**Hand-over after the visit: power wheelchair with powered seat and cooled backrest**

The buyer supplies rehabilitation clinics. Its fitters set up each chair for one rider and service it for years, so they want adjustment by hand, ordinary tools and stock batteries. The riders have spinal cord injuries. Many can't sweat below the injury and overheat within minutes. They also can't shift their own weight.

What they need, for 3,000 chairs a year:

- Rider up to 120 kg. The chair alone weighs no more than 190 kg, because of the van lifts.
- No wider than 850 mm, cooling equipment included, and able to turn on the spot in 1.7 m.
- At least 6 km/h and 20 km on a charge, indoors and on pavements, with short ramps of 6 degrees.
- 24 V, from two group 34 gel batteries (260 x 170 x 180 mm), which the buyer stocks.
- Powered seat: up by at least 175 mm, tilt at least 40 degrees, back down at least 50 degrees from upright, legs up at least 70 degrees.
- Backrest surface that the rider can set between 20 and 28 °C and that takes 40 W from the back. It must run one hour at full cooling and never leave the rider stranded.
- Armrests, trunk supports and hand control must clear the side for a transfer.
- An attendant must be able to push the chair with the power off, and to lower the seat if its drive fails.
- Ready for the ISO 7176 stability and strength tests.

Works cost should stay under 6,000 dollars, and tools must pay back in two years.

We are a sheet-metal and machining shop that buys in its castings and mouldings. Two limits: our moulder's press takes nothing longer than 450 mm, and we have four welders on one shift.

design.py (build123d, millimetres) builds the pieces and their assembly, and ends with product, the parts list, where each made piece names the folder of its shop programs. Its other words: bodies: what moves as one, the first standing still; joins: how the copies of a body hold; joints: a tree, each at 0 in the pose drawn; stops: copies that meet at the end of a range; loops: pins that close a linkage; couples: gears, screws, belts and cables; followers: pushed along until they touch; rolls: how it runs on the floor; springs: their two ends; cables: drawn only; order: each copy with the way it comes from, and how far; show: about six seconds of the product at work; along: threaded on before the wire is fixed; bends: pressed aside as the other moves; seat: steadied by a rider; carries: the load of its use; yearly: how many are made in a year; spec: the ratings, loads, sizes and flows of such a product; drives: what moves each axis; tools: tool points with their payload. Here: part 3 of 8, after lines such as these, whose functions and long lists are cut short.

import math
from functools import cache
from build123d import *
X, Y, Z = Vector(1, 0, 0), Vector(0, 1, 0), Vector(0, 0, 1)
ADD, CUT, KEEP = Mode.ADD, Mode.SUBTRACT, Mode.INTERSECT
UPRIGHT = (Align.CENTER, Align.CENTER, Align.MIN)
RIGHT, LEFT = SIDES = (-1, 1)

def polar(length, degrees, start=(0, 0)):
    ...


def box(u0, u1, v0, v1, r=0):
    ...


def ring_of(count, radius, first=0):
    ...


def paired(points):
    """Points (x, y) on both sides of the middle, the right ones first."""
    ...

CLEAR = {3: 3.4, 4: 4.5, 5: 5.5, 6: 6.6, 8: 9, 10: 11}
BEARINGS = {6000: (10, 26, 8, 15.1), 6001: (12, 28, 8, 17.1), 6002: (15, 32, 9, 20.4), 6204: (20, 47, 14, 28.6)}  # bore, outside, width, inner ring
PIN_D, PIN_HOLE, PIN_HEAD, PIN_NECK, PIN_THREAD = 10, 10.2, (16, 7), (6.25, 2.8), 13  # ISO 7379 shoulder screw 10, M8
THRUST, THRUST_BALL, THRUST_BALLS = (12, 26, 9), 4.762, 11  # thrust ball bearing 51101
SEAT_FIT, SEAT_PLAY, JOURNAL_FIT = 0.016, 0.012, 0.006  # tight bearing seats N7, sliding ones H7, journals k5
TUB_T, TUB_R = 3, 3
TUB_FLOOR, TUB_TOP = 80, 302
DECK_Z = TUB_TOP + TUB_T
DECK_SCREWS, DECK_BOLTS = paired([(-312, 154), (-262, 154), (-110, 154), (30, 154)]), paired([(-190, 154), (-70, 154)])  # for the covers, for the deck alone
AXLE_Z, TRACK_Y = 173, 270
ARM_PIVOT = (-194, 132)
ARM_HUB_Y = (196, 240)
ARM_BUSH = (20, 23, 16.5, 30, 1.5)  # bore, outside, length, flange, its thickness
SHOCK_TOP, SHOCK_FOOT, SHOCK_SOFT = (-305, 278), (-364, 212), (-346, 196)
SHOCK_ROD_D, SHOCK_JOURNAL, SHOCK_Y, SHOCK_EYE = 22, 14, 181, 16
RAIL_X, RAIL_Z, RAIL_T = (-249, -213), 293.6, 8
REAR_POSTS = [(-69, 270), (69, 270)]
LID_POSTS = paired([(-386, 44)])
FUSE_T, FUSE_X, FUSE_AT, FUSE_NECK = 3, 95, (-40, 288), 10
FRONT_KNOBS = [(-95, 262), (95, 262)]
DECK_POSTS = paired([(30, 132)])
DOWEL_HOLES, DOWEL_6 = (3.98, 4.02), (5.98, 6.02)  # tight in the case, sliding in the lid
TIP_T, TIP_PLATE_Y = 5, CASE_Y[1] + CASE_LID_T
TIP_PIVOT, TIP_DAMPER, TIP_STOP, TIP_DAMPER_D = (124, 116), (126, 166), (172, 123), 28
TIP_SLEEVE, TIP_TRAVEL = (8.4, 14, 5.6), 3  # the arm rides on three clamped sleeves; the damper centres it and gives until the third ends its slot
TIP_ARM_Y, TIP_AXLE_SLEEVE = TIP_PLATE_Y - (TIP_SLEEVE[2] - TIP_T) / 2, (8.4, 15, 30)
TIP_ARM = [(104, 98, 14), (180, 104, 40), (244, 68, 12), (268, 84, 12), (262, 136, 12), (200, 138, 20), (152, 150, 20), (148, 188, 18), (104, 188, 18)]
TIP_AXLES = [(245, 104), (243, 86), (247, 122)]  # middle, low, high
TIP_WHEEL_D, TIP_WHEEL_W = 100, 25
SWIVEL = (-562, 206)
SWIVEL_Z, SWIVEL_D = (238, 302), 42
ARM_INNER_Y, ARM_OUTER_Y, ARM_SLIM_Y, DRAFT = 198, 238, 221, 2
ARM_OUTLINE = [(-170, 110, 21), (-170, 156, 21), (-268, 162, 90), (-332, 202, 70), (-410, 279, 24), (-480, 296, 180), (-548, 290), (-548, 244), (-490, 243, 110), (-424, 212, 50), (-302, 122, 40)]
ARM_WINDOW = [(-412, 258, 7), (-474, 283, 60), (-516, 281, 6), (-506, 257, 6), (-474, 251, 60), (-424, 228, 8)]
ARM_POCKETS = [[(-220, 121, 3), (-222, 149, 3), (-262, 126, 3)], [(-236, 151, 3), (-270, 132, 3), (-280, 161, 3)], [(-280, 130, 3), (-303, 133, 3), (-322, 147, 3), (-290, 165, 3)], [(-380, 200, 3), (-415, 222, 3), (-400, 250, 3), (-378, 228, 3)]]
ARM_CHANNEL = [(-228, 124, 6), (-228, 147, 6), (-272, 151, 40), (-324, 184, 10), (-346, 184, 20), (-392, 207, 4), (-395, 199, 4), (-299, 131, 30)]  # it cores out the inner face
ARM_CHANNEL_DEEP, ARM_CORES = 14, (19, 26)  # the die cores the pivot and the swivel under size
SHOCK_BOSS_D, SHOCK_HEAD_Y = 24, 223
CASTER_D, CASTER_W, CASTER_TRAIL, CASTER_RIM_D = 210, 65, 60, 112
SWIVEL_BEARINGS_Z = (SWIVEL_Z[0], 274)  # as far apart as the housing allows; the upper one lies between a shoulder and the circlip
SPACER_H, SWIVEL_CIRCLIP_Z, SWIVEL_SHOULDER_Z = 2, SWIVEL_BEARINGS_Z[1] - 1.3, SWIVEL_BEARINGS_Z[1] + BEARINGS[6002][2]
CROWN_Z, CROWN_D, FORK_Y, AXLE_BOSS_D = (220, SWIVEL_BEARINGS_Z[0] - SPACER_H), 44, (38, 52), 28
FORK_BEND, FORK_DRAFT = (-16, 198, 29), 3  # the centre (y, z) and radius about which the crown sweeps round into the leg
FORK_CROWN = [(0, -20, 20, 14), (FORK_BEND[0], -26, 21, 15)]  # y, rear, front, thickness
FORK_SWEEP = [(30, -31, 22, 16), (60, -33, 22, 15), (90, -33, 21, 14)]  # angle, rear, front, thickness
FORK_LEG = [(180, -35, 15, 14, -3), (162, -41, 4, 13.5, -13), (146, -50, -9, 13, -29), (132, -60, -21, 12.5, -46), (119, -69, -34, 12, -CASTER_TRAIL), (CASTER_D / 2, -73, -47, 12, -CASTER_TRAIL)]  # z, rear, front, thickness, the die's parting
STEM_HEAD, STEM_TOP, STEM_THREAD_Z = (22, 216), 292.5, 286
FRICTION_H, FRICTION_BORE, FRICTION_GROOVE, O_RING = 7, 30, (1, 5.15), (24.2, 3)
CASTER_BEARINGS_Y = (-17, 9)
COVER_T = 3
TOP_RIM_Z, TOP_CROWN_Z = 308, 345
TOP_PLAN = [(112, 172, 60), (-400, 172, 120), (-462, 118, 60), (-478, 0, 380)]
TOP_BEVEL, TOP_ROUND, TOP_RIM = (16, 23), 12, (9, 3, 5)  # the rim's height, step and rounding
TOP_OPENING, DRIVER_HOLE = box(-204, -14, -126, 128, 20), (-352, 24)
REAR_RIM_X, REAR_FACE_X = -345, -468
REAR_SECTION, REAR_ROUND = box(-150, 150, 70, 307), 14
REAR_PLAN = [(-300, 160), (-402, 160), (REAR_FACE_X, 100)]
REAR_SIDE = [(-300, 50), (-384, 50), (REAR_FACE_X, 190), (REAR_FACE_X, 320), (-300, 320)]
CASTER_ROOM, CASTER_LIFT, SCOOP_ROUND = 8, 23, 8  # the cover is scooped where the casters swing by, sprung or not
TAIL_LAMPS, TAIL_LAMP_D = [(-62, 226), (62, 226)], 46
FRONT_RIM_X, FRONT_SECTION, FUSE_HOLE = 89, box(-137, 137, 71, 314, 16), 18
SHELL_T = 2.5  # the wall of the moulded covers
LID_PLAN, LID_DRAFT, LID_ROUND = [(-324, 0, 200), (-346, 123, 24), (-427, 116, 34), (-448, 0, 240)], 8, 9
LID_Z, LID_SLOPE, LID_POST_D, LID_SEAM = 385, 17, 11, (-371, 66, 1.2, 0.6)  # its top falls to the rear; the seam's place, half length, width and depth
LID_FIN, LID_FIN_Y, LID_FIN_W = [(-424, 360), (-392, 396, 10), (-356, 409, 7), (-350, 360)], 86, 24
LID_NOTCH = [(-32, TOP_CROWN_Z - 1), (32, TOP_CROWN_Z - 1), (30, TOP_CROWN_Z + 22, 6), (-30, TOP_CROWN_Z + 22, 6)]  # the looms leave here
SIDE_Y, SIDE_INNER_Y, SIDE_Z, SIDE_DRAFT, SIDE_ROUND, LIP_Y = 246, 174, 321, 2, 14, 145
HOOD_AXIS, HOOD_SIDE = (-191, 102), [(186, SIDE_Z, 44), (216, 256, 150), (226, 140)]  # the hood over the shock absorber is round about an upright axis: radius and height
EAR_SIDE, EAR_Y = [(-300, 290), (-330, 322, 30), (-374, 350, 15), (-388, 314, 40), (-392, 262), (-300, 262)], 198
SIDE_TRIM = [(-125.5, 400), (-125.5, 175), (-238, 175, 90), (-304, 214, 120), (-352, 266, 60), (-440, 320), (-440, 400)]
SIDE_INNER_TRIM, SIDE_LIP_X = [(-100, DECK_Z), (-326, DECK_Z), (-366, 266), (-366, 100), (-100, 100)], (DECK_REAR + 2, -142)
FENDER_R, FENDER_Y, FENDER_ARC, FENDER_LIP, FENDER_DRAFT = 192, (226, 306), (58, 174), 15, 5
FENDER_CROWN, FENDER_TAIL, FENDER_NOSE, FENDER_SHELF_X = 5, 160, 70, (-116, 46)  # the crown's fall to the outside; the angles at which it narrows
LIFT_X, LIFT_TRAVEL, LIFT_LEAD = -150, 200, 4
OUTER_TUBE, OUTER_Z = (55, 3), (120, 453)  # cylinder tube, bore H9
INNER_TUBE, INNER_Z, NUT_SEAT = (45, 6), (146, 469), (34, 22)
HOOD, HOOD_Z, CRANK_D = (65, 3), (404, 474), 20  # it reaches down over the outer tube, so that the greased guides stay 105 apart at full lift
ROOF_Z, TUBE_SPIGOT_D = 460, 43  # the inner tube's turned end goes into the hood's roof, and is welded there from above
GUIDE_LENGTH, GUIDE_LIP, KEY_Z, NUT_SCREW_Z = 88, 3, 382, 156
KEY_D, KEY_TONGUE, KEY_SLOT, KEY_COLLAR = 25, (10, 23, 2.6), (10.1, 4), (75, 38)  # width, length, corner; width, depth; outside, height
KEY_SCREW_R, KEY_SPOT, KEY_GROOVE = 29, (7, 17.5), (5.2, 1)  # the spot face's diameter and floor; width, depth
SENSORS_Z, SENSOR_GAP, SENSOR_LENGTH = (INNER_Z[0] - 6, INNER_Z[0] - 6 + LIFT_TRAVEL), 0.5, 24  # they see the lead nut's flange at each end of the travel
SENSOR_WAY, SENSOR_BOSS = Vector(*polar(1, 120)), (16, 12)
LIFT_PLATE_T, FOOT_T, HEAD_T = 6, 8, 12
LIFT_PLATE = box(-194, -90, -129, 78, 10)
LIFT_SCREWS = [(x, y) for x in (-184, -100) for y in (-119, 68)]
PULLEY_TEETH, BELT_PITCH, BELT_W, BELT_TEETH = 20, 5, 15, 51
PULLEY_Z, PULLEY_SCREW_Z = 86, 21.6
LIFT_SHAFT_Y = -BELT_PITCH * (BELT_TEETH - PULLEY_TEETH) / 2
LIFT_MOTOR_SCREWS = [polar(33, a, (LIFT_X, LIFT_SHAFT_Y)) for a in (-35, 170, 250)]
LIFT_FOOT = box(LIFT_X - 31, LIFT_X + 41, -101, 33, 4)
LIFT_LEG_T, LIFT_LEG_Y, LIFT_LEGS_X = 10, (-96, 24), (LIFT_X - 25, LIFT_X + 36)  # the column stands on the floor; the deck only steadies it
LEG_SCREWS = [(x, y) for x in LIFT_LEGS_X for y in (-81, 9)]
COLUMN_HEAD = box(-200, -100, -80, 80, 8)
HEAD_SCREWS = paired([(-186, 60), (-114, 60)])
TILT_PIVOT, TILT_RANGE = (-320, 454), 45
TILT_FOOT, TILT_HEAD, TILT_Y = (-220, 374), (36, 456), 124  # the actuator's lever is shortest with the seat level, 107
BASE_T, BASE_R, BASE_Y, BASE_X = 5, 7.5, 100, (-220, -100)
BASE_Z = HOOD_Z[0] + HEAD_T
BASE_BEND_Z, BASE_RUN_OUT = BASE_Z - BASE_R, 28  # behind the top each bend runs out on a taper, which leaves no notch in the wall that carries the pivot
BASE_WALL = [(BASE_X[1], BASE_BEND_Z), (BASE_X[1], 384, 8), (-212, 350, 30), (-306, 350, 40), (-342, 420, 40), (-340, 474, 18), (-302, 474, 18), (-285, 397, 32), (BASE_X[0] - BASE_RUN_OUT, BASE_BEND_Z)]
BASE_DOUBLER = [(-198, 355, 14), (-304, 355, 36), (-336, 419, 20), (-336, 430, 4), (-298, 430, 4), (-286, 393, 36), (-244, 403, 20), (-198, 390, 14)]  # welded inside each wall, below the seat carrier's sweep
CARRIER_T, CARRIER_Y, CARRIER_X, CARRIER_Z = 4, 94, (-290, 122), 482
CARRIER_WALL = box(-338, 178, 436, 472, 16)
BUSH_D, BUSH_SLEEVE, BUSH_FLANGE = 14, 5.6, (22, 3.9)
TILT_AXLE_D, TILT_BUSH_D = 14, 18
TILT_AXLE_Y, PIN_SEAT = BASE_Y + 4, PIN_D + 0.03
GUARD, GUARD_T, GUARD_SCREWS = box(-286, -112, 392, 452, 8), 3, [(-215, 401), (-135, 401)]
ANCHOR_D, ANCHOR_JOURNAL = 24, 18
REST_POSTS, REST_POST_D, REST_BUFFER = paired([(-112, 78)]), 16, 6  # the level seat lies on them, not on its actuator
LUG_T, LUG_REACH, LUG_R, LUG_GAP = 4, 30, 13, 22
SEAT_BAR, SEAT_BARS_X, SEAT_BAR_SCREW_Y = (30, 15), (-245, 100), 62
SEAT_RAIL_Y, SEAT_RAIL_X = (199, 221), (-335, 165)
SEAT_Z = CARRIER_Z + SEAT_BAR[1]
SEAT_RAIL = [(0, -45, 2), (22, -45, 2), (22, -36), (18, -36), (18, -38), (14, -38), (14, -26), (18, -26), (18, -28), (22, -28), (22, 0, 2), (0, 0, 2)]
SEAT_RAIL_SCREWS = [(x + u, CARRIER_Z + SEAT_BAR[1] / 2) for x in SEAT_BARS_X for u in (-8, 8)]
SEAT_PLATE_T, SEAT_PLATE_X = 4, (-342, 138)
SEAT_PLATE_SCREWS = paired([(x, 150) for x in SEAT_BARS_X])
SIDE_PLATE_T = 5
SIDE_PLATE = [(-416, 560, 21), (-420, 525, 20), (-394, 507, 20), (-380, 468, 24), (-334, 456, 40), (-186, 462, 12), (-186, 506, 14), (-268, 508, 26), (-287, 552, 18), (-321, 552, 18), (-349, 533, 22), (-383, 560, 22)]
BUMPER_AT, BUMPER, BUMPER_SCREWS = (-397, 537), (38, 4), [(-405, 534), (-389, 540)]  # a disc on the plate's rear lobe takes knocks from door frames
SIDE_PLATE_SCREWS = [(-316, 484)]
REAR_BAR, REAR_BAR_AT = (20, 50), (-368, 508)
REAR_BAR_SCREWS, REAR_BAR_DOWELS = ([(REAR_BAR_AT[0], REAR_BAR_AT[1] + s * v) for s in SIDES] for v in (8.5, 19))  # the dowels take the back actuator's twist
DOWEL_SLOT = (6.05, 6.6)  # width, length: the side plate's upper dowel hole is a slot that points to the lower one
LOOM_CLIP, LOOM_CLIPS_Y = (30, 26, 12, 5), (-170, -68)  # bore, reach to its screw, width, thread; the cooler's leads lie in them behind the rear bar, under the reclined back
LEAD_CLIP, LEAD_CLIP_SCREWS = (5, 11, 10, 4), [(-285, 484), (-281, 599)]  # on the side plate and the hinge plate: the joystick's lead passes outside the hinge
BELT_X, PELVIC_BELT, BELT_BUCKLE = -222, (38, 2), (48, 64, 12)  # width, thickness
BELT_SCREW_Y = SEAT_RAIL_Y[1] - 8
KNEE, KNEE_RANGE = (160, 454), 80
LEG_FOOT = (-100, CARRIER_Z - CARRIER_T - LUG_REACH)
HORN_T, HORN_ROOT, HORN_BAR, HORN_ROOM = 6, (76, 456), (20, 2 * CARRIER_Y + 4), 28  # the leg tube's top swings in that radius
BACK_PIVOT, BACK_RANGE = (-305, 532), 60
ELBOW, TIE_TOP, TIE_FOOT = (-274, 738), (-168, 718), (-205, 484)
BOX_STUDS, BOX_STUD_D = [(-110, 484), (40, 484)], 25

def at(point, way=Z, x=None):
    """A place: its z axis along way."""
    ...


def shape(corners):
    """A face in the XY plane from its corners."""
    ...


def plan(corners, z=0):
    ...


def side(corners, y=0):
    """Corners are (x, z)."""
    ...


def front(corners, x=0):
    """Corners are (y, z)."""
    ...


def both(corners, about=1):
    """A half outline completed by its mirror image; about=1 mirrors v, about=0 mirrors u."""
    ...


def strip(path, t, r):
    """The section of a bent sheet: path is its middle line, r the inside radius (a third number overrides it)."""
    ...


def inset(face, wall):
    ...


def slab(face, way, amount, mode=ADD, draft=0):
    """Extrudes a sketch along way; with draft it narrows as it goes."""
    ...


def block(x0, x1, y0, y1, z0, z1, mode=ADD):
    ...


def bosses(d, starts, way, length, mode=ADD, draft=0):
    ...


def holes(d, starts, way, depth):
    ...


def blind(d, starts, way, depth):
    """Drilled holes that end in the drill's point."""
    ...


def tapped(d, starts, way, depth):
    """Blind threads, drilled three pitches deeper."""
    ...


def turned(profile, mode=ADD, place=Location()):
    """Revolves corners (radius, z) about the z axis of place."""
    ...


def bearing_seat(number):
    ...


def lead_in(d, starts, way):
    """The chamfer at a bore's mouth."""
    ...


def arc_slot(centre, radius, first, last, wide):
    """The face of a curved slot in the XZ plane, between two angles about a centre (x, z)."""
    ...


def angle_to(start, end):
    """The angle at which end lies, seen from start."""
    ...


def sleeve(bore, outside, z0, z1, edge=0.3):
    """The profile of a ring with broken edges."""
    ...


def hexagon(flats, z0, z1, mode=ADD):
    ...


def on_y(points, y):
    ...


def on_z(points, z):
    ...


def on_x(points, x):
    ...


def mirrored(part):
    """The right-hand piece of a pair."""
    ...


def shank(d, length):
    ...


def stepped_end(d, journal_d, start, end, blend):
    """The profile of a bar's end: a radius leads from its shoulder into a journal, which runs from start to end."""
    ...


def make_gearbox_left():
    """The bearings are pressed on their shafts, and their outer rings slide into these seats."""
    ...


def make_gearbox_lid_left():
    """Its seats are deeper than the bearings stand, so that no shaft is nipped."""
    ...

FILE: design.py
@cache
def make_anti_tip_arm():
    with BuildPart() as arm:
        slab(side(TIP_ARM), Y, TIP_T)
        holes(TIP_DAMPER_D, on_y([TIP_DAMPER], 0), Y, TIP_T)
        holes(TIP_SLEEVE[1] + 0.2, on_y([TIP_PIVOT], 0), Y, TIP_T)
        holes(8.3, on_y(TIP_AXLES, 0), Y, TIP_T)
        rest, play = angle_to(TIP_PIVOT, TIP_STOP), math.degrees(0.15 / math.dist(TIP_PIVOT, TIP_STOP))
        slab(arc_slot(TIP_PIVOT, math.dist(TIP_PIVOT, TIP_STOP), rest - TIP_TRAVEL + play, rest + TIP_TRAVEL - play, TIP_SLEEVE[1] + 0.3), Y, TIP_T, CUT)
    return arm.part


@cache
def make_anti_tip_wheel():
    """Along z from the arm's face, with a long hub."""
    r, z0, z1, bore = TIP_WHEEL_D / 2, 4, 4 + TIP_WHEEL_W, TIP_AXLE_SLEEVE[1] / 2 + 0.05
    with BuildPart() as wheel:
        turned([(bore, 0.2), (12, 0.2), (13, z0 + 7), (33, z0 + 7), (35, z0), (r, z0, 9), (r, z1, 9), (35, z1), (33, z1 - 7), (13, z1 - 7), (12, 29.8), (bore, 29.8)])
        holes(17, on_z(ring_of(3, 23), 0), Z, 30)
    return wheel.part


# ---------------------------------------------------------------- link arms and casters
def arm_pocket(corners):
    with BuildPart() as pocket:
        slab(side(corners, ARM_OUTER_Y - 12), Y, 13, draft=-5)
        fillet(pocket.faces().sort_by(Axis.Y)[0].edges(), 2.5)
    return pocket.part


@cache
def link_arm_casting(stock=0):
    """The left arm as it leaves the die; it parts in the swivel's plane."""
    y = SWIVEL[1]
    with BuildPart() as arm:
        slab(side(ARM_OUTLINE, y), Y, ARM_OUTER_Y - y, draft=DRAFT)
        slab(side(ARM_OUTLINE, y), -Y, y - ARM_INNER_Y, draft=DRAFT)
        slab(plan([(-400, ARM_OUTER_Y), (-400, 260), (-580, 260), (-580, ARM_SLIM_Y), (-520, ARM_SLIM_Y)], 100), Z, 220, CUT)
        slab(side(ARM_WINDOW, y), Y, 40, CUT, -DRAFT)
        slab(side(ARM_WINDOW, y), -Y, 20, CUT, -DRAFT)
        add([arm_pocket(corners) for corners in ARM_POCKETS], mode=CUT)
        bosses(40, on_y([ARM_PIVOT], y), Y, ARM_HUB_Y[1] + stock - y, draft=DRAFT)
        bosses(40, on_y([ARM_PIVOT], y), -Y, y - ARM_HUB_Y[0] + stock, draft=DRAFT)
        bosses(SHOCK_BOSS_D, on_y([SHOCK_FOOT], y), -Y, y - SHOCK_Y - SHOCK_EYE / 2 + stock, draft=DRAFT)
        add(swivel_housing(stock))
        slab(side(ARM_CHANNEL, ARM_INNER_Y + ARM_CHANNEL_DEEP), -Y, ARM_CHANNEL_DEEP, CUT, -DRAFT)
        for way in (Y, -Y):
            bosses(ARM_CORES[0], on_y([ARM_PIVOT], y), way, 40, CUT, -DRAFT)
        add(swivel_core(stock), mode=CUT)
    return arm.part


def swivel_core(stock):
    (x, y), (z0, z1) = SWIVEL, SWIVEL_Z
    with BuildPart() as core:
        bosses(ARM_CORES[1], [(x, y, z0 - stock)], Z, z1 - z0 + stock - 4, draft=DRAFT)
    return core.part


def swivel_housing(stock):
    (x, y), (z0, z1) = SWIVEL, SWIVEL_Z
    r, lean = SWIVEL_D / 2, bool(stock) * SWIVEL_D / 2 * math.tan(math.radians(DRAFT))
    with BuildPart() as housing:
        bosses(SWIVEL_D, [(x, y, z0 - stock)], Z, z1 - z0 + 2 * stock)
        if stock:
            slab(front([(y, z0 - stock), (y + r, z0 - stock + lean), (y + r, z1 + stock - lean), (y, z1 + stock), (y - r, z1 + stock - lean), (y - r, z0 - stock + lean)], x - r), X, 2 * r, KEEP)
    return housing.part


@cache
def make_link_arm_left():
    (x, y), (z0, z1) = SWIVEL, SWIVEL_Z
    with BuildPart() as arm:
        add(link_arm_casting())
        holes(ARM_BUSH[1], on_y([ARM_PIVOT], ARM_HUB_Y[0]), Y, ARM_HUB_Y[1] - ARM_HUB_Y[0])
        holes(PIN_D, on_y([SHOCK_FOOT, SHOCK_SOFT], SHOCK_Y), Y, ARM_OUTER_Y)
        holes(PIN_HEAD[0] + 2, on_y([SHOCK_FOOT], SHOCK_HEAD_Y), Y, ARM_OUTER_Y)
        holes(FRICTION_BORE, [(x, y, z0)], Z, z1 - z0)
        holes(bearing_seat(6002), [(x, y, z0)], Z, SWIVEL_SHOULDER_Z - z0)
        lead_in(bearing_seat(6002), [(x, y, z0)], Z)
        lead_in(FRICTION_BORE, [(x, y, z1)], -Z)
        for face, way in zip(ARM_HUB_Y, (Y, -Y)):
            lead_in(ARM_BUSH[1], on_y([ARM_PIVOT], face), way)
        holes(33.7, [(x, y, SWIVEL_CIRCLIP_Z)], Z, 1.3)  # groove for DIN 472 32
    return arm.part


def fork_section(middle, way, rear, fore, thick, ridge):
    """A rounded bar across way; its broad faces fall away from the die's parting, which lies at x = ridge."""
    slope, half = math.tan(math.radians(FORK_DRAFT)), thick / 2
    edge = [(rear, half - (ridge - rear) * slope, 0.33 * thick), (ridge, half, 60), (fore, half - (fore - ridge) * slope, 0.33 * thick)]
    return Plane(origin=(0, *middle), x_dir=X, z_dir=way) * shape(both(edge))


@cache
def fork_casting(stock=0):
    """The left fork as it leaves the die: the crown sweeps round into one leg, which stands inboard."""
    (y0, y1), (z0, z1), (y, z, r), slope = FORK_Y, CROWN_Z, FORK_BEND, math.tan(math.radians(FORK_DRAFT))
    sections = [fork_section((v, z + r), -Y, *sizes, 0) for v, *sizes in FORK_CROWN]
    sections += [fork_section(polar(r, 90 + a, (y, z)), (0, *polar(1, 180 + a)), *sizes, 0) for a, *sizes in FORK_SWEEP]
    sections += [fork_section((y - r, high), -Z, *sizes) for high, *sizes in FORK_LEG]
    with BuildPart() as fork:
        loft(sections)
        turned([(0, z0 - 3), (CROWN_D / 2, z0 - 3 + slope * CROWN_D / 2, 4), (CROWN_D / 2, z1 + 1 - slope * CROWN_D / 2, 2.5), (0, z1 + 1)])
        boss, long = AXLE_BOSS_D / 2, y1 - y0 + 3 + 1.5 * stock
        turned([(0, 0), (boss, boss * slope, 3), (boss, long - boss * slope * bool(stock)), (0, long)], place=at((-CASTER_TRAIL, -y1 - 1, CASTER_D / 2), Y))
    return fork.part


@cache
def make_fork_left():
    with BuildPart() as fork:
        add(fork_casting())
        holes(BEARINGS[6002][0], [(0, 0, CROWN_Z[0] - 10)], Z, 40)
        holes(STEM_HEAD[0] + 2, [(0, 0, CROWN_Z[0])], -Z, 10)  # spot faces for the stem's head and its washer
        holes(STEM_HEAD[0] + 2, [(0, 0, CROWN_Z[1])], Z, 10)
        holes(10, [(-CASTER_TRAIL, 0, CASTER_D / 2)], -Y, FORK_Y[1] + 2)
    return fork.part

@cache
def make_stem():
    head, bottom = STEM_HEAD
    r, relief = BEARINGS[6002][0] / 2, 5.9
    with BuildPart() as stem:
        turned([(0, bottom), (head / 2 - 0.8, bottom), (head / 2, bottom + 0.8), (head / 2, CROWN_Z[0]), (r + 0.02, CROWN_Z[0]), (r + 0.02, CROWN_Z[1] - 1), (r, CROWN_Z[1]), (r, STEM_THREAD_Z - 3), (relief, STEM_THREAD_Z - 3),
                (relief, STEM_THREAD_Z), (7, STEM_THREAD_Z), (7, STEM_TOP - 1), (6, STEM_TOP), (0, STEM_TOP)])
        tapped(8, [(0, 0, STEM_TOP)], -Z, 16)
    return stem.part


@cache
def make_stem_spacer():
    with BuildPart() as spacer:
        turned(sleeve(15.1, 20, 0, SWIVEL_BEARINGS_Z[1] - SWIVEL_BEARINGS_Z[0] - BEARINGS[6002][2]))
    return spacer.part


@cache
def make_friction_plate():
    r, floor, (low, high) = FRICTION_BORE / 2 - 0.3, FRICTION_BORE / 2 - 0.85 * O_RING[1], FRICTION_GROOVE
    with BuildPart() as plate:
        turned([(4.25, 0), (r, 0), (r, low), (floor, low), (floor, high), (r, high), (r, FRICTION_H), (8.96, FRICTION_H), (4.25, FRICTION_H - 4.71)])
    return plate.part


@cache
def make_o_ring():
    with BuildPart() as seal:
        Torus(sum(O_RING) / 2, O_RING[1] / 2)
    return seal.part


@cache
def make_swivel_plug():
    with BuildPart() as plug:
        turned([(0, 2.6), (12, 2.2), (18, 1), (18, 0), (FRICTION_BORE / 2 + 0.045, 0), (FRICTION_BORE / 2 + 0.045, -2.2), (13.5, -2.2), (13.5, 0), (0, 0)])
    return plug.part


@cache
def make_caster_axle():
    """Along z from the wheel's middle, the fork at -z."""
    seat, (inner, outer) = 2 - FORK_Y[0], CASTER_BEARINGS_Y
    with BuildPart() as axle:
        turned([(0, seat - 15), (4.1, seat - 15), (5, seat - 14.1), (5, seat - 3), (3.9, seat - 3), (3.9, seat), (10, seat), (10, inner - 3), (8.3, inner - 1.3), (8.3, inner), (6, inner), (6, outer + 7.3), (5.5, outer + 7.8), (0, outer + 7.8)])
        tapped(6, [(0, 0, outer + 7.8)], -Z, 13)
        holes(6.5, [(0, -10, seat + 8)], Y, 20)  # for the tommy bar that tightens it
    return axle.part


@cache
def make_caster_tyre():
    r, w = CASTER_D / 2, CASTER_W / 2
    with BuildPart() as tyre:
        turned(both([(CASTER_RIM_D / 2, w - 7), (72, w, 20), (r, w, 27)]))
        for z, depth in ((3, 2), (9, 2.3), (15, 3.7), (20.5, 6.5), (25.5, 11)):  # ribs
            for s in SIDES:
                turned(box(r - depth, r + 1, s * z - 0.7, s * z + 0.7), CUT)
    return tyre.part


@cache
def make_caster_hub():
    r, w, (inner, outer) = CASTER_RIM_D / 2, CASTER_W / 2 - 7, CASTER_BEARINGS_Y
    with BuildPart() as hub:
        seat = 14 - SEAT_FIT / 2  # for two 6001
        turned(both([(12, outer), (seat, outer), (seat, outer + 10), (19, outer + 10), (21, 6), (r - 9, 6), (r - 5, w), (r, w)]))
        holes(20, on_z(ring_of(5, 34), -w), Z, 2 * w)
    return hub.part


def make_gearbox_right():
    return mirrored(make_gearbox_left())


def make_gearbox_lid_right():
    return mirrored(make_gearbox_lid_left())


def make_link_arm_right():
    return mirrored(make_link_arm_left())


def make_fork_right():
    return mirrored(make_fork_left())


# ---------------------------------------------------------------- covers
def formed(body, beyond_rim, inside=None):
    """A thin shell: the body less its inside, trimmed at the rim."""
    with BuildPart() as shell:
        add(body)
        add(inside or inside_of(body), mode=CUT)
        block(*beyond_rim, CUT)
    return shell.part


def inside_of(body):
    return body.solid().offset_3d(None, -COVER_T)


@cache
def top_cover_body():
    (rim, step, edge), (rise, reach) = TOP_RIM, TOP_BEVEL
    with BuildPart() as body:
        slab(plan(both(TOP_PLAN), TOP_RIM_Z - 10), Z, rim + 10, draft=3)
        for high, draft in ((step, 45), (TOP_CROWN_Z - TOP_RIM_Z - rim - step - rise, 3), (rise, math.degrees(math.atan2(reach, rise)))):
            slab(body.faces().sort_by(Axis.Z)[-1], Z, high, draft=draft)
        fillet([e for e in body.edges() if e.bounding_box().min.Z > TOP_CROWN_Z - rise - 1 and e.bounding_box().size.Z < 0.01], TOP_ROUND)
        fillet([e for e in body.edges() if abs(e.center().Z - TOP_RIM_Z - rim) + e.bounding_box().size.Z < 0.01], edge)
    return body.part


@cache
def make_top_cover():
    with BuildPart() as cover:
        add(formed(top_cover_body(), (-600, 200, -200, 200, 0, TOP_RIM_Z)))
        slab(plan(TOP_OPENING, TOP_CROWN_Z), -Z, 10, CUT)
        holes(CLEAR[5], on_z(LID_POSTS + DECK_POSTS, TOP_CROWN_Z), -Z, 10)
        holes(DRIVER_HOLE[1], [(DRIVER_HOLE[0], 0, TOP_CROWN_Z)], -Z, 10)  # leads of the seat driver
    return cover.part


@cache
def rear_cover_body(wall):
    with BuildPart() as body:
        slab(front(REAR_SECTION, REAR_RIM_X + 10), -X, 150, draft=3)
        slab(plan(both(REAR_PLAN)), Z, 400, KEEP)
        slab(side(REAR_SIDE, -200), Y, 400, KEEP)
        if wall:
            offset(amount=-wall, kind=Kind.INTERSECTION)
        fillet([e for e in body.edges() if e.center().X < REAR_RIM_X], REAR_ROUND - wall)
        r = CASTER_D / 2 + CASTER_ROOM + wall
        low, high, reach = CASTER_D / 2 - r, CASTER_D / 2 + CASTER_LIFT + r, CASTER_TRAIL + r
        for s in SIDES:
            turned([(0, low), (reach, low, r), (reach, high, r), (0, high)], CUT, Location((SWIVEL[0], s * SWIVEL[1], 0), (0, 0, 180)))
            fillet(body.edges(Select.NEW), SCOOP_ROUND - wall)
    return body.part


@cache
def make_rear_cover():
    with BuildPart() as cover:
        add(formed(rear_cover_body(0), (REAR_RIM_X, 0, -200, 200, 0, 400), rear_cover_body(COVER_T)))
        holes(CLEAR[5], on_x(REAR_POSTS, REAR_FACE_X - 1), X, 10)
    return cover.part


@cache
def front_cover_body():
    with BuildPart() as body:
        slab(front(FRONT_SECTION, FRONT_RIM_X - 10), X, FUSE_X + COVER_T - FRONT_RIM_X + 10, draft=4)
        fillet(body.faces().sort_by(Axis.X)[-1].edges(), 6)
    return body.part


@cache
def make_front_cover():
    with BuildPart() as cover:
        add(formed(front_cover_body(), (0, FRONT_RIM_X, -200, 200, 0, 400)))
        holes(CLEAR[5], on_x(FRONT_KNOBS, FUSE_X - 1), X, 10)
        holes(FUSE_HOLE, on_x([FUSE_AT], FUSE_X - 1), X, 10)
    return cover.part


def lid_top(wall=0):
    """The sloping plane of the lid's top, or of its inside; y runs across the chair."""
    return Plane(origin=(LID_POSTS[0][0], 0, LID_Z - 2), x_dir=on_y([polar(1, LID_SLOPE)], 0)[0], z_dir=on_y([polar(1, LID_SLOPE + 90)], 0)[0]).offset(-wall)


def blade(outline, y0, y1, foot, draft, edge, wall):
    """A fin that stands on a cover between y0 and y1 at the height foot, with rounded edges; with wall, the room inside it."""
    lean = math.tan(math.radians(draft))
    with BuildPart() as fin:
        slab(inset(side(outline, y0 - 20), wall), Y, y1 - y0 + 40)
        slab(front([(y + s * (wall + rise * lean), foot + rise) for y, s in ((y0, 1), (y1, -1)) for rise in (-70 * s, 70 * s)], -600), X, 600, KEEP)
        fillet([e for e in fin.edges() if e.bounding_box().size.X > 0.5 and e.bounding_box().size.Z > 0.5 and e.bounding_box().max.Z > foot], edge - wall)
    return fin.part


@cache
def driver_lid_body(wall):
    with BuildPart() as body:
        slab(inset(plan(both(LID_PLAN), TOP_CROWN_Z - 1), wall), Z, 70, draft=LID_DRAFT)
        split(bisect_by=lid_top(wall), keep=Keep.BOTTOM)
        fillet(max(body.faces(), key=lambda f: f.normal_at().Z).edges(), LID_ROUND - wall)
        add([blade(LID_FIN, y - LID_FIN_W / 2, y + LID_FIN_W / 2, LID_Z - 10, 6, 5, wall) for y in (-LID_FIN_Y, LID_FIN_Y)])
    return body.part


@cache
def make_driver_lid():
    """The raised lid at the rear of the top cover, a wedge with two fins; the seat driver lies under it."""
    x, half, wide, deep = LID_SEAM
    seam = (x - LID_POSTS[0][0]) / math.cos(math.radians(LID_SLOPE))
    with BuildPart() as lid:
        add(formed(driver_lid_body(0), (-600, 0, -200, 200, 0, TOP_CROWN_Z), driver_lid_body(SHELL_T)))
        slab(lid_top(deep) * shape(box(seam, seam + wide, -half, half)), Z, 2 * deep, CUT)
        bosses(LID_POST_D, on_z(LID_POSTS, LID_Z - 3), -Z, LID_Z - 3 - TOP_CROWN_Z, draft=1)
        bosses(LID_POST_D, on_z(LID_POSTS, LID_Z - 3), Z, 3, draft=1)
        bosses(CLEAR[5] + 0.9, on_z(LID_POSTS, TOP_CROWN_Z), Z, LID_Z - TOP_CROWN_Z, CUT, 0.6)
        slab(front(LID_NOTCH, -345), X, 30, CUT)
    return lid.part


@cache
def make_seat_driver():
    with BuildPart() as driver:
        slab(plan(box(-416, -368, -75, 75, 6), TOP_CROWN_Z), Z, 24)
        holes(LID_POST_D + 1, on_z(LID_POSTS, TOP_CROWN_Z), Z, 24)
        block(-368, -362, -28, 28, TOP_CROWN_Z + 4, TOP_CROWN_Z + 22)
    return driver.part


@cache
def make_tail_reflector():
    r = TAIL_LAMP_D / 2
    with BuildPart() as reflector:
        turned([(0, 0), (r, 0), (r, 5, 2), (r - 7, 6), (r - 9, 4), (0, 5)])
    return reflector.part


def cover_lip(rear, fore, outer):
    """It lies under the deck's screws, and slides out past the deck's own bolts."""
    slab(plan(box(rear, fore, LIP_Y, outer), DECK_Z), Z, SHELL_T)
    holes(CLEAR[5], on_z(DECK_SCREWS, DECK_Z), Z, SHELL_T)
    for x, y in DECK_BOLTS[2:]:
        slab(plan(box(x - 6.5, x + 6.5, y - 20, y + 6.5, 6), DECK_Z), Z, SHELL_T, CUT)


def leaning(y, z, degrees, low=100, high=400):
    """Two corners (y, z) of a wall through y at the height z, which leans outward as it rises."""
    return [(y + (v - z) * math.tan(math.radians(degrees)), v) for v in (low, high)]


@cache
def side_cover_body(wall):
    """A shelf that rolls over at the rear into a hood, with an ear above the shock absorber."""
    with BuildPart() as body:
        revolve(Pos(*HOOD_AXIS) * side([(0, SIDE_Z - wall), *((r - wall, z - wall * (z == SIDE_Z), *(c - wall for c in corner)) for r, z, *corner in HOOD_SIDE), (0, HOOD_SIDE[-1][1])]), Axis((*HOOD_AXIS, 0), Z))
        slab(front(leaning(SIDE_INNER_Y + wall, DECK_Z, SIDE_DRAFT) + leaning(SIDE_Y - wall, RAIL_Z, -SIDE_DRAFT)[::-1], -500), X, 400, KEEP)
        rim = [e for e in body.edges() if e.bounding_box().min.X < -101 and e.bounding_box().max.Z > 150]
        fillet([e for e in rim if e.bounding_box().min.Y > SIDE_Y - 10], SIDE_ROUND - wall)
        fillet([e for e in body.edges() if e.bounding_box().max.Y < SIDE_INNER_Y + 10 and e.bounding_box().min.X < -101 and e.bounding_box().max.Z > 150], 4 - wall)
        add(blade(EAR_SIDE, SIDE_INNER_Y + 1.5, EAR_Y, 300, 4, 6, wall))
    return body.part


@cache
def side_cover_bounds():
    """The room above the cover's edge, which follows the link arm and the fender; the inner wall ends at the deck."""
    with BuildPart() as room:
        slab(side(SIDE_TRIM, 100), Y, 200)
        slab(side(SIDE_INNER_TRIM, 100), Y, SIDE_INNER_Y + 9 - 100, CUT)
        holes(2 * FENDER_R + 2, [(0, 100, AXLE_Z)], Y, 200)
    return room.part


def rail_slot():
    return side(box(RAIL_X[0] - 2, RAIL_X[1] + 2, RAIL_Z - 2, RAIL_Z + RAIL_T + 2, 2), SIDE_Y - 8)


@cache
def make_side_cover_left():
    with BuildPart() as cover:
        add(side_cover_body(0))
        add(side_cover_body(SHELL_T), mode=CUT)
        cover_lip(*SIDE_LIP_X, SIDE_INNER_Y + 1)
        add(side_cover_bounds(), mode=KEEP)
        slab(rail_slot(), Y, 12, CUT)
    return cover.part


def fender_plane(angle):
    """Through the axle, square to the radius at that angle: x runs rearward round the wheel, y across the chair."""
    return Plane(origin=(0, 0, AXLE_Z), x_dir=on_y([polar(1, angle + 90)], 0)[0], z_dir=on_y([polar(-1, angle)], 0)[0])


@cache
def fender_body(wall):
    y0, y1, r = FENDER_Y[0] + wall, FENDER_Y[1] - wall, FENDER_R - wall
    lean = (r - 100) * math.tan(math.radians(FENDER_DRAFT))
    section = [(100, y0 - lean), (r, y0, 6 - wall), (r, FENDER_Y[0] + 34, 160 - wall), (r - FENDER_CROWN, y1, 13 - wall), (100, y1 + lean)]
    with BuildPart() as body:
        revolve(plan(section, AXLE_Z), Axis((0, 0, AXLE_Z), -Y), 180)
    return body.part


@cache
def fender_bounds():
    """The room above the fender's edge: a round nose, a round tail, and an inner wall down to the deck."""
    (y0, y1), (a0, a1), r, axle = FENDER_Y, FENDER_ARC, FENDER_R, (0, AXLE_Z)
    nose, tail = fender_plane(FENDER_NOSE), fender_plane(FENDER_TAIL)
    with BuildPart() as below:
        bosses(2 * (r - FENDER_LIP), [(0, 100, AXLE_Z)], Y, 250)
        block(-r, r, 100, y0 + 20, DECK_Z, 400, CUT)
    with BuildPart() as room:
        slab(side([axle, polar(2 * r, a0, axle), polar(3 * r, 120, axle), polar(2 * r, a1, axle)], 100), Y, 250)
        slab(nose * shape([(-3 * r, 350), (-3 * r, y1 - 56), (-38, y1 - 56), (-30, y1 - 4, 44), (120, y1 + 14), (120, 350)]), -nose.z_dir, 2 * r, CUT)
        slab(tail * shape([(-190, 350), (-190, y1 + 22), (-50, y1 + 2, 200), (36, y1 - 12, 30), (50, y0 + 8), (3 * r, y0 + 8), (3 * r, 350)]), -tail.z_dir, 2 * r, CUT)
        add(below.part, mode=CUT)
    return room.part


@cache
def make_fender_left():
    """A crowned blade over the tyre, on a shelf."""
    with BuildPart() as fender:
        add(fender_body(0))
        cover_lip(*FENDER_SHELF_X, FENDER_Y[0] + 1)
        add(fender_body(SHELL_T), mode=CUT)
        add(fender_bounds(), mode=KEEP)
    return fender.part


def make_side_cover_right():
    return mirrored(make_side_cover_left())


def make_fender_right():
    return mirrored(make_fender_left())


# ---------------------------------------------------------------- seat lift
@cache
def make_outer_tube():
    d, wall = OUTER_TUBE
    with BuildPart() as tube:
        turned(box(d / 2 - wall, d / 2, *OUTER_Z))
        holes(KEY_D, [(0, -d, KEY_Z)], Y, 2 * d)
        holes(SENSOR_BOSS[0] + 0.03, [(0, 0, z) for z in SENSORS_Z], SENSOR_WAY, d)
    return tube.part


@cache
def make_sensor_boss():
    d, length = SENSOR_BOSS
    with BuildPart() as boss:
        turned(box(4, d / 2, 0, length))  # M8 x 1
    return boss.part


@cache
def make_key_collar():
    d, high = KEY_COLLAR
    with BuildPart() as collar:
        turned(box(OUTER_TUBE[0] / 2 + 0.15, d / 2, KEY_Z - high / 2, KEY_Z + high / 2))
        holes(KEY_D, [(0, -d, KEY_Z)], Y, 2 * d)
        for size, x in ((5, 0), KEY_SPOT):
            holes(size, on_z(paired([(x, KEY_SCREW_R)]), KEY_Z), X, d)
    return collar.part


@cache
def make_column_key():
    """A plug whose flat-sided tongue runs in the inner tube's slot; z is the distance from the column's axis, x is up."""
    (wide, long, corner), (groove, deep), r = KEY_TONGUE, KEY_GROOVE, KEY_D / 2 - 0.015
    face, end, tip = INNER_TUBE[0] / 2 + 0.2, KEY_COLLAR[0] / 2, INNER_TUBE[0] / 2 - KEY_SLOT[1] + 0.2
    near, far = KEY_SCREW_R - groove / 2, KEY_SCREW_R + groove / 2
    with BuildPart() as key:
        turned([(0, face), (r, face), (r, near), (r - deep, near), (r - deep, far), (r, far), (r, end - 0.5), (r - 0.5, end), (0, end)])
        slab(plan(box(-long / 2, long / 2, -wide / 2, wide / 2, corner), tip), Z, face - tip)
        tapped(5, [(0, 0, end)], -Z, 8)  # to draw it out
    return key.part


def key_slot_ends():
    """The slots for the two keys; their ends stop the column if a sensor fails."""
    return KEY_Z - LIFT_TRAVEL - KEY_TONGUE[1] / 2, KEY_Z + KEY_TONGUE[1] / 2


@cache
def make_inner_tube():
    """Its slots lie at the sides, where the tilted seat doesn't stress it."""
    (d, wall), half, (z0, z1), spigot = INNER_TUBE, KEY_SLOT[0] / 2, INNER_Z, TUBE_SPIGOT_D / 2 - 0.03
    with BuildPart() as tube:
        turned([(d / 2 - wall, z0), (d / 2, z0), (d / 2, ROOF_Z), (spigot, ROOF_Z), (spigot, z1 - 0.5), (spigot - 0.5, z1), (d / 2 - wall, z1)])
        holes(NUT_SEAT[0], [(0, 0, z0)], Z, NUT_SEAT[1])
        for s in SIDES:
            slab(side(box(-half, half, *key_slot_ends(), KEY_TONGUE[2]), s * (d / 2 - KEY_SLOT[1])), s * Y, wall, CUT)
        holes(5, [(0, 0, NUT_SCREW_Z)], X, d)
    return tube.part


@cache
def make_column_guide():
    bore, seat, lip, top = INNER_TUBE[0] / 2 + 0.1, OUTER_TUBE[0] / 2 - OUTER_TUBE[1] + 0.02, OUTER_TUBE[0] / 2, OUTER_Z[1]
    with BuildPart() as guide:
        turned([(bore, top - GUIDE_LENGTH), (seat - 0.5, top - GUIDE_LENGTH), (seat, top - GUIDE_LENGTH + 0.5), (seat, top), (lip, top), (lip, top + GUIDE_LIP), (bore, top + GUIDE_LIP)])
        holes(KEY_D, [(0, -lip, KEY_Z)], Y, 2 * lip)  # the keys hold it in the tube
    return guide.part


@cache
def make_lift_plate():
    with BuildPart() as plate:
        slab(plan(LIFT_PLATE, DECK_Z), Z, LIFT_PLATE_T)
        for d, points in ((OUTER_TUBE[0] + 0.3, [(LIFT_X, 0)]), (14, [(LIFT_X, LIFT_SHAFT_Y)]), (CLEAR[6], LIFT_SCREWS), (5, LIFT_MOTOR_SCREWS)):
            holes(d, on_z(points, DECK_Z), Z, LIFT_PLATE_T)
    return plate.part


@cache
def make_lift_foot():
    z = OUTER_Z[0] - FOOT_T
    with BuildPart() as foot:
        slab(plan(LIFT_FOOT, z), Z, FOOT_T)
        holes(14, on_z([(LIFT_X, 0), (LIFT_X, LIFT_SHAFT_Y)], z), Z, FOOT_T)
    return foot.part


@cache
def make_lift_leg():
    floor = TUB_FLOOR + TUB_T
    with BuildPart() as leg:
        block(-LIFT_LEG_T / 2, LIFT_LEG_T / 2, *LIFT_LEG_Y, floor, OUTER_Z[0] - FOOT_T)
        tapped(5, [(0, y, floor) for _, y in LEG_SCREWS[:2]], Z, 13)
    return leg.part


@cache
def make_column_hood():
    (d, wall), (z0, z1) = HOOD, HOOD_Z
    with BuildPart() as hood:
        turned([(d / 2 - wall, z0), (d / 2, z0), (d / 2, z1 - 1), (d / 2 - 1, z1), (TUBE_SPIGOT_D / 2, z1), (TUBE_SPIGOT_D / 2, ROOF_Z), (d / 2 - wall, ROOF_Z)])
    return hood.part


@cache
def make_column_head():
    with BuildPart() as head:
        slab(plan(COLUMN_HEAD, HOOD_Z[0]), Z, HEAD_T)
        holes(8, on_z(HEAD_SCREWS, HOOD_Z[0]), Z, HEAD_T)
        holes(HOOD[0] + 0.3, [(LIFT_X, 0, HOOD_Z[0])], Z, HEAD_T)
    return head.part


def pulley_flat():
    """For the pulley's set screw."""
    block(5, 7, -6, 6, PULLEY_Z + PULLEY_SCREW_Z - 3, PULLEY_Z + PULLEY_SCREW_Z + 3, CUT)


@cache
def make_lead_screw():
    collar = OUTER_Z[0] + 9
    with BuildPart() as screw:
        turned([(0, PULLEY_Z), (6, PULLEY_Z), (6, collar), (11, collar), (11, collar + 4), (8, collar + 4), (8, 380), (0, 380)])
        hexagon(8, 380, 392)  # for the emergency crank
        pulley_flat()
    return screw.part


@cache
def make_lead_nut():
    """Its flange is the column's lower guide."""
    guide, seat, z = OUTER_TUBE[0] / 2 - OUTER_TUBE[1] - 0.15, NUT_SEAT[0] / 2 + 0.025, INNER_Z[0]
    with BuildPart() as part:
        turned([(8.05, z - 12), (guide, z - 12, 1), (guide, z, 1), (seat, z), (seat, z + 19), (seat - 1, z + 21), (8.05, z + 21)])
        holes(5.1, [(seat - 2.6, 0, NUT_SCREW_Z)], X, 3)
    return part.part


@cache
def thrust_washer(bore, outside):
    with BuildPart() as washer:
        Cylinder(outside / 2, (THRUST[2] - 0.55 * THRUST_BALL) / 2, align=UPRIGHT)
        Cylinder(bore / 2, THRUST[2], mode=CUT)
        fillet(washer.edges().filter_by(GeomType.CIRCLE).group_by(Axis.Z)[0], 0.3)
        with Locations((0, 0, THRUST[2] / 2 + 0.02 * THRUST_BALL - 0.02)):
            Torus(sum(THRUST[:2]) / 4, 0.52 * THRUST_BALL, mode=CUT)
    return washer.part


def make_thrust_seat():
    return thrust_washer(THRUST[0] + 1, THRUST[1])


def make_thrust_runner():
    return Location((0, 0, THRUST[2]), (180, 0, 0)) * thrust_washer(THRUST[0], THRUST[1] - 0.2)


def make_thrust_balls():
    r = sum(THRUST[:2]) / 4
    with BuildPart() as balls:
        Cylinder(r + 0.58 * THRUST_BALL, 0.35 * THRUST_BALL)
        Cylinder(r - 0.58 * THRUST_BALL, THRUST[2], mode=CUT)
        with PolarLocations(r, THRUST_BALLS):
            Sphere(THRUST_BALL / 2)
    return Pos(0, 0, THRUST[2] / 2) * balls.part


@cache
def make_lift_shaft():
    top = DECK_Z + LIFT_PLATE_T + 34
    with BuildPart() as shaft:
        bosses(12, [(0, 0, PULLEY_Z)], Z, top - 10 - PULLEY_Z)
        block(5, 7, -6, 6, top - 24, top - 10, CUT)  # flat for the gear motor's hollow shaft
        slab(plan([polar(10 / math.sqrt(3), 60 * k + 30) for k in range(6)], top - 10), Z, 10)  # for a spanner, once the motor is off; one face continues the flat
        pulley_flat()
    return shaft.part


@cache
def make_shaft_collar():
    """The lift shaft hangs on it, also when the motor is off."""
    with BuildPart() as collar:
        turned(sleeve(12, 22, 0, 12))
        holes(6, [(0, 0, 6)], X, 12)
    return collar.part


@cache
def make_pulley():
    r = PULLEY_TEETH * BELT_PITCH / (2 * math.pi) - 0.57
    with BuildPart() as pulley:
        turned([(6, 0), (r + 3, 0), (r + 3, 1.2), (r, 1.2), (r, BELT_W + 2.2), (r + 3, BELT_W + 2.2), (r + 3, BELT_W + 3.4), (11, BELT_W + 3.4), (11, 24.8), (6, 24.8)])
        holes(3.2, on_z(ring_of(PULLEY_TEETH, r - 0.5), 1.2), Z, BELT_W + 1)
        holes(4, [(0, 0, PULLEY_SCREW_Z)], X, 12)
    return pulley.part


@cache
def make_belt():
    r = PULLEY_TEETH * BELT_PITCH / (2 * math.pi) - 0.57
    with BuildPart() as belt:
        for u, mode in ((r + 1.7, ADD), (r, CUT)):
            slab(plan(box(-u, u, LIFT_SHAFT_Y - u, u, u), 1.7), Z, BELT_W, mode)
    return belt.part


@cache
def make_lift_motor():
    """About its output axis, standing on the lift plate; the motor's can points forward."""
    with BuildPart() as motor:
        feet = [(x - LIFT_X, y - LIFT_SHAFT_Y) for x, y in LIFT_MOTOR_SCREWS]
        turned([(10.05, 12), (34, 12), (36, 36, 3), (30, 40), (0, 42), (0, 36.2), (10.05, 36.2)])
        turned([(6.5, 6), (14, 6), (14, 12), (10.05, 12), (10.05, 9.8), (6.5, 9.8)])
        bosses(12, on_z(feet, 0), Z, 30)
        turned([(0, -20), (13, -20), (13, 40), (25, 44), (25, 122, 9), (0, 122)], place=at((10, 8, 27), X))
        holes(20.1, [(0, 0, 9.8)], Z, 26.4)
        holes(CLEAR[5], on_z(feet, 0), Z, 45)
        holes(10, on_z(feet, 20), Z, 40)
    return motor.part


@cache
def make_lift_motor_output():
    with BuildPart() as hub:
        turned(box(6, 10, 10, 36))
        block(5, 7, -4, 4, 10, 36)
    return hub.part


@cache
def make_position_sensor():
    """Along z from its sensing face."""
    with BuildPart() as sensor:
        bosses(8, [(0, 0, 0)], Z, SENSOR_LENGTH)
    return sensor.part


# ---------------------------------------------------------------- tilt unit and seat
def channel(outer, top, depth, t, r):
    """The section of a channel that is open downward."""
    return strip(both([(outer - t / 2, top - depth), (outer - t / 2, top - t / 2)], 0), t, r)


@cache
def make_tilt_base():
    (rear, fore), bend_y = BASE_X, BASE_Y - BASE_T - BASE_R
    taper = Solid.extrude_linear_with_rotation(front(box(bend_y - 20, bend_y, BASE_BEND_Z, BASE_BEND_Z + 20), rear), (rear, bend_y, BASE_BEND_Z), -X * BASE_RUN_OUT, 90)
    with BuildPart() as base:
        slab(front(channel(BASE_Y, BASE_Z + BASE_T, BASE_R + BASE_T, BASE_T, BASE_R), fore), -X, fore - rear + BASE_RUN_OUT)
        block(rear - BASE_RUN_OUT, rear, -bend_y, bend_y, BASE_Z, BASE_Z + BASE_T, CUT)
        add([taper, taper.mirror(Plane.XZ)], mode=CUT)
        for s in SIDES:
            slab(side(BASE_WALL, s * BASE_Y), -s * Y, BASE_T)
        holes(TILT_BUSH_D, on_y([TILT_PIVOT], -BASE_Y), Y, 2 * BASE_Y)
        holes(ANCHOR_D + 0.3, on_y([TILT_FOOT], -BASE_Y), Y, 2 * BASE_Y)
        holes(CLEAR[8], on_z(HEAD_SCREWS, BASE_Z), Z, BASE_T)
        holes(HOOD[0] + 12, [(LIFT_X, 0, BASE_Z)], Z, BASE_T)
        holes(5, on_y(GUARD_SCREWS, -BASE_Y), Y, 2 * BASE_Y)
    return base.part


@cache
def make_base_doubler():
    """It stiffens the throat between the tilt pivot and the actuator's anchor pin."""
    with BuildPart() as doubler:
        slab(side(BASE_DOUBLER), Y, BASE_T)
        holes(ANCHOR_D + 0.3, on_y([TILT_FOOT], 0), Y, BASE_T)
    return doubler.part


def carrier_screws():
    return paired([(x, SEAT_BAR_SCREW_Y) for x in SEAT_BARS_X])


@cache
def make_seat_carrier():
    with BuildPart() as carrier:
        slab(front(channel(CARRIER_Y, CARRIER_Z, 14, CARRIER_T, CARRIER_T), CARRIER_X[0]), X, CARRIER_X[1] - CARRIER_X[0])
        for s in SIDES:
            slab(side(CARRIER_WALL, s * CARRIER_Y), -s * Y, CARRIER_T)
        for d, point in ((TILT_AXLE_D + 0.03, TILT_PIVOT), (BUSH_D, KNEE), (ANCHOR_D + 0.03, TILT_HEAD), (HORN_BAR[0] + 0.3, HORN_ROOT), (11, LEG_FOOT)):  # the last is a way for the key
            holes(d, on_y([point], -CARRIER_Y), Y, 2 * CARRIER_Y)
        holes(CLEAR[8], on_z(carrier_screws(), CARRIER_Z), -Z, CARRIER_T)
        slab(plan(box(-215, -130, -70, 70, 12), CARRIER_Z), -Z, CARRIER_T, CUT)  # way to the column's screws and crank
        holes(20, on_z(HEAD_SCREWS[1::2], CARRIER_Z), -Z, CARRIER_T)
        slab(plan(box(-60, 66, -55, 55, 25), CARRIER_Z), -Z, CARRIER_T, CUT)
    return carrier.part


@cache
def make_tilt_axle():
    with BuildPart() as axle:
        bosses(TILT_AXLE_D, [(0, -TILT_AXLE_Y, 0)], Y, 2 * TILT_AXLE_Y)
        for s in SIDES:
            tapped(6, [(0, s * TILT_AXLE_Y, 0)], -s * Y, 12)
    return axle.part


@cache
def make_pinch_guard():
    """A rubber flap over the gap that closes as the seat comes down."""
    with BuildPart() as guard:
        slab(side(GUARD), Y, GUARD_T)
        holes(CLEAR[5], on_y(GUARD_SCREWS, 0), Y, GUARD_T)
    return guard.part


def bronze_bush(pin, outside, flange):
    r, thick, bore = outside / 2 + 0.015, BUSH_FLANGE[1], pin / 2 + 0.015
    return [(bore, -BUSH_SLEEVE), (r - 0.4, -BUSH_SLEEVE), (r, 0.6 - BUSH_SLEEVE), (r, 0), (flange / 2, 0), (flange / 2, thick - 0.5), (flange / 2 - 0.5, thick), (bore, thick)]


@cache
def make_pivot_bush():
    with BuildPart() as bush:
        turned(bronze_bush(PIN_D, BUSH_D, BUSH_FLANGE[0]))
    return bush.part


@cache
def make_tilt_bush():
    with BuildPart() as bush:
        turned(bronze_bush(TILT_AXLE_D, TILT_BUSH_D, BUSH_FLANGE[0] + 2))
    return bush.part


@cache
def make_rest_post():
    top = CARRIER_Z - CARRIER_T - REST_BUFFER
    with BuildPart() as post:
        bosses(REST_POST_D, [(0, 0, BASE_Z + BASE_T)], Z, top - BASE_Z - BASE_T)
        tapped(6, [(0, 0, top)], -Z, 13)
    return post.part


@cache
def make_rest_buffer():
    with BuildPart() as buffer:
        turned([(0, REST_BUFFER), (REST_POST_D / 2, REST_BUFFER, 1), (REST_POST_D / 2, 0), *shank(6, 10)])
    return buffer.part

@cache
def make_anchor_pin():
    r, start, end = ANCHOR_D / 2, -BASE_Y - 4, TILT_Y + 10.1
    with BuildPart() as pin:
        turned([(0, start), (r - 1, start), (r, start + 1), *stepped_end(ANCHOR_D, ANCHOR_JOURNAL, TILT_Y - 10.1, end, 2)])
        tapped(8, [(0, 0, end)], -Z, 16)
    return pin.part


@cache
def make_lug():
    """Its foot stands on z = 0, the pin lies along y."""
    with BuildPart() as lug:
        slab(side([(-LUG_R, 0), (LUG_R, 0), (LUG_R, LUG_REACH + LUG_R, LUG_R), (-LUG_R, LUG_REACH + LUG_R, LUG_R)], -LUG_T / 2), Y, LUG_T)
        holes(PIN_HOLE, [(0, -LUG_T, LUG_REACH)], Y, 2 * LUG_T)
    return lug.part


@cache
def make_seat_bar():
    (wide, thick), end = SEAT_BAR, SEAT_RAIL_Y[0]
    with BuildPart() as bar:
        block(-wide / 2, wide / 2, -end, end, 0, thick)
        for s in SIDES:
            tapped(6, [(u, s * end, thick / 2) for u in (-8, 8)], -s * Y, 16)
            holes(8, [(0, s * SEAT_BAR_SCREW_Y, 0)], Z, thick)
            holes(5, [(0, s * SEAT_PLATE_SCREWS[-1][1], 0)], Z, thick)
    return bar.part


def seat_rail(extra_taps):
    inner, outer = SEAT_RAIL_Y
    with BuildPart() as rail:
        slab(front([(inner + c[0], SEAT_Z + c[1], *c[2:]) for c in SEAT_RAIL], SEAT_RAIL_X[0]), X, SEAT_RAIL_X[1] - SEAT_RAIL_X[0])
        holes(CLEAR[6], on_y(SEAT_RAIL_SCREWS, inner), Y, outer - inner)
        holes(8, on_y([TIE_FOOT, *SIDE_PLATE_SCREWS, *extra_taps], inner), Y, outer - inner)
        tapped(6, [(BELT_X, BELT_SCREW_Y, SEAT_Z)], -Z, 16)
    return rail.part


@cache
def make_seat_rail_left():
    return seat_rail([])


@cache
def make_seat_rail_right():
    return mirrored(seat_rail(BOX_STUDS))


@cache
def make_seat_plate():
    with BuildPart() as plate:
        slab(plan(box(*SEAT_PLATE_X, -196, 196, 12), SEAT_Z), Z, SEAT_PLATE_T)
        holes(CLEAR[5], on_z(SEAT_PLATE_SCREWS, SEAT_Z), Z, SEAT_PLATE_T)
        holes(CRANK_D, [(LIFT_X, 0, SEAT_Z)], Z, SEAT_PLATE_T)
    return plate.part


@cache
def side_plate_blank():
    with BuildPart() as plate:
        slab(side(SIDE_PLATE), Y, SIDE_PLATE_T)
        for d, points in ((BUSH_D, [BACK_PIVOT]), (CLEAR[6], SEAT_RAIL_SCREWS[:2]), (CLEAR[8], SIDE_PLATE_SCREWS + REAR_BAR_SCREWS), (8.2, [TIE_FOOT]), (LEAD_CLIP[3], LEAD_CLIP_SCREWS[:1]), (5, BUMPER_SCREWS)):
            holes(d, on_y(points, 0), Y, SIDE_PLATE_T)
    return plate.part


@cache
def make_side_plate():
    """The lower dowel locates the rear bar; the upper one bears on the flanks of its slot."""
    (lower, (x, z)), (wide, long) = REAR_BAR_DOWELS, DOWEL_SLOT
    with BuildPart() as plate:
        add(side_plate_blank())
        holes(DOWEL_6[1], on_y([lower], 0), Y, SIDE_PLATE_T)
        slab(side(box(x - wide / 2, x + wide / 2, z - long / 2, z + long / 2, wide / 2)), Y, SIDE_PLATE_T, CUT)
    return plate.part


@cache
def make_seat_bumper():
    d, t = BUMPER
    with BuildPart() as disc:
        bosses(d, on_y([BUMPER_AT], 0), Y, t)
        holes(CLEAR[5], on_y(BUMPER_SCREWS, 0), Y, t)
    return disc.part


@cache
def make_rear_bar():
    (x, z), (deep, high), end = REAR_BAR_AT, REAR_BAR, SEAT_RAIL_Y[1]
    with BuildPart() as bar:
        block(x - deep / 2, x + deep / 2, -end, end, z - high / 2, z + high / 2)
        for s in SIDES:
            tapped(8, on_y(REAR_BAR_SCREWS, s * end), -s * Y, 18)
            blind(DOWEL_6[0], on_y(REAR_BAR_DOWELS, s * end), -s * Y, 12)
        tapped(LOOM_CLIP[3], [(x, y, z + high / 2) for y in LOOM_CLIPS_Y], -Z, 10)
    return bar.part
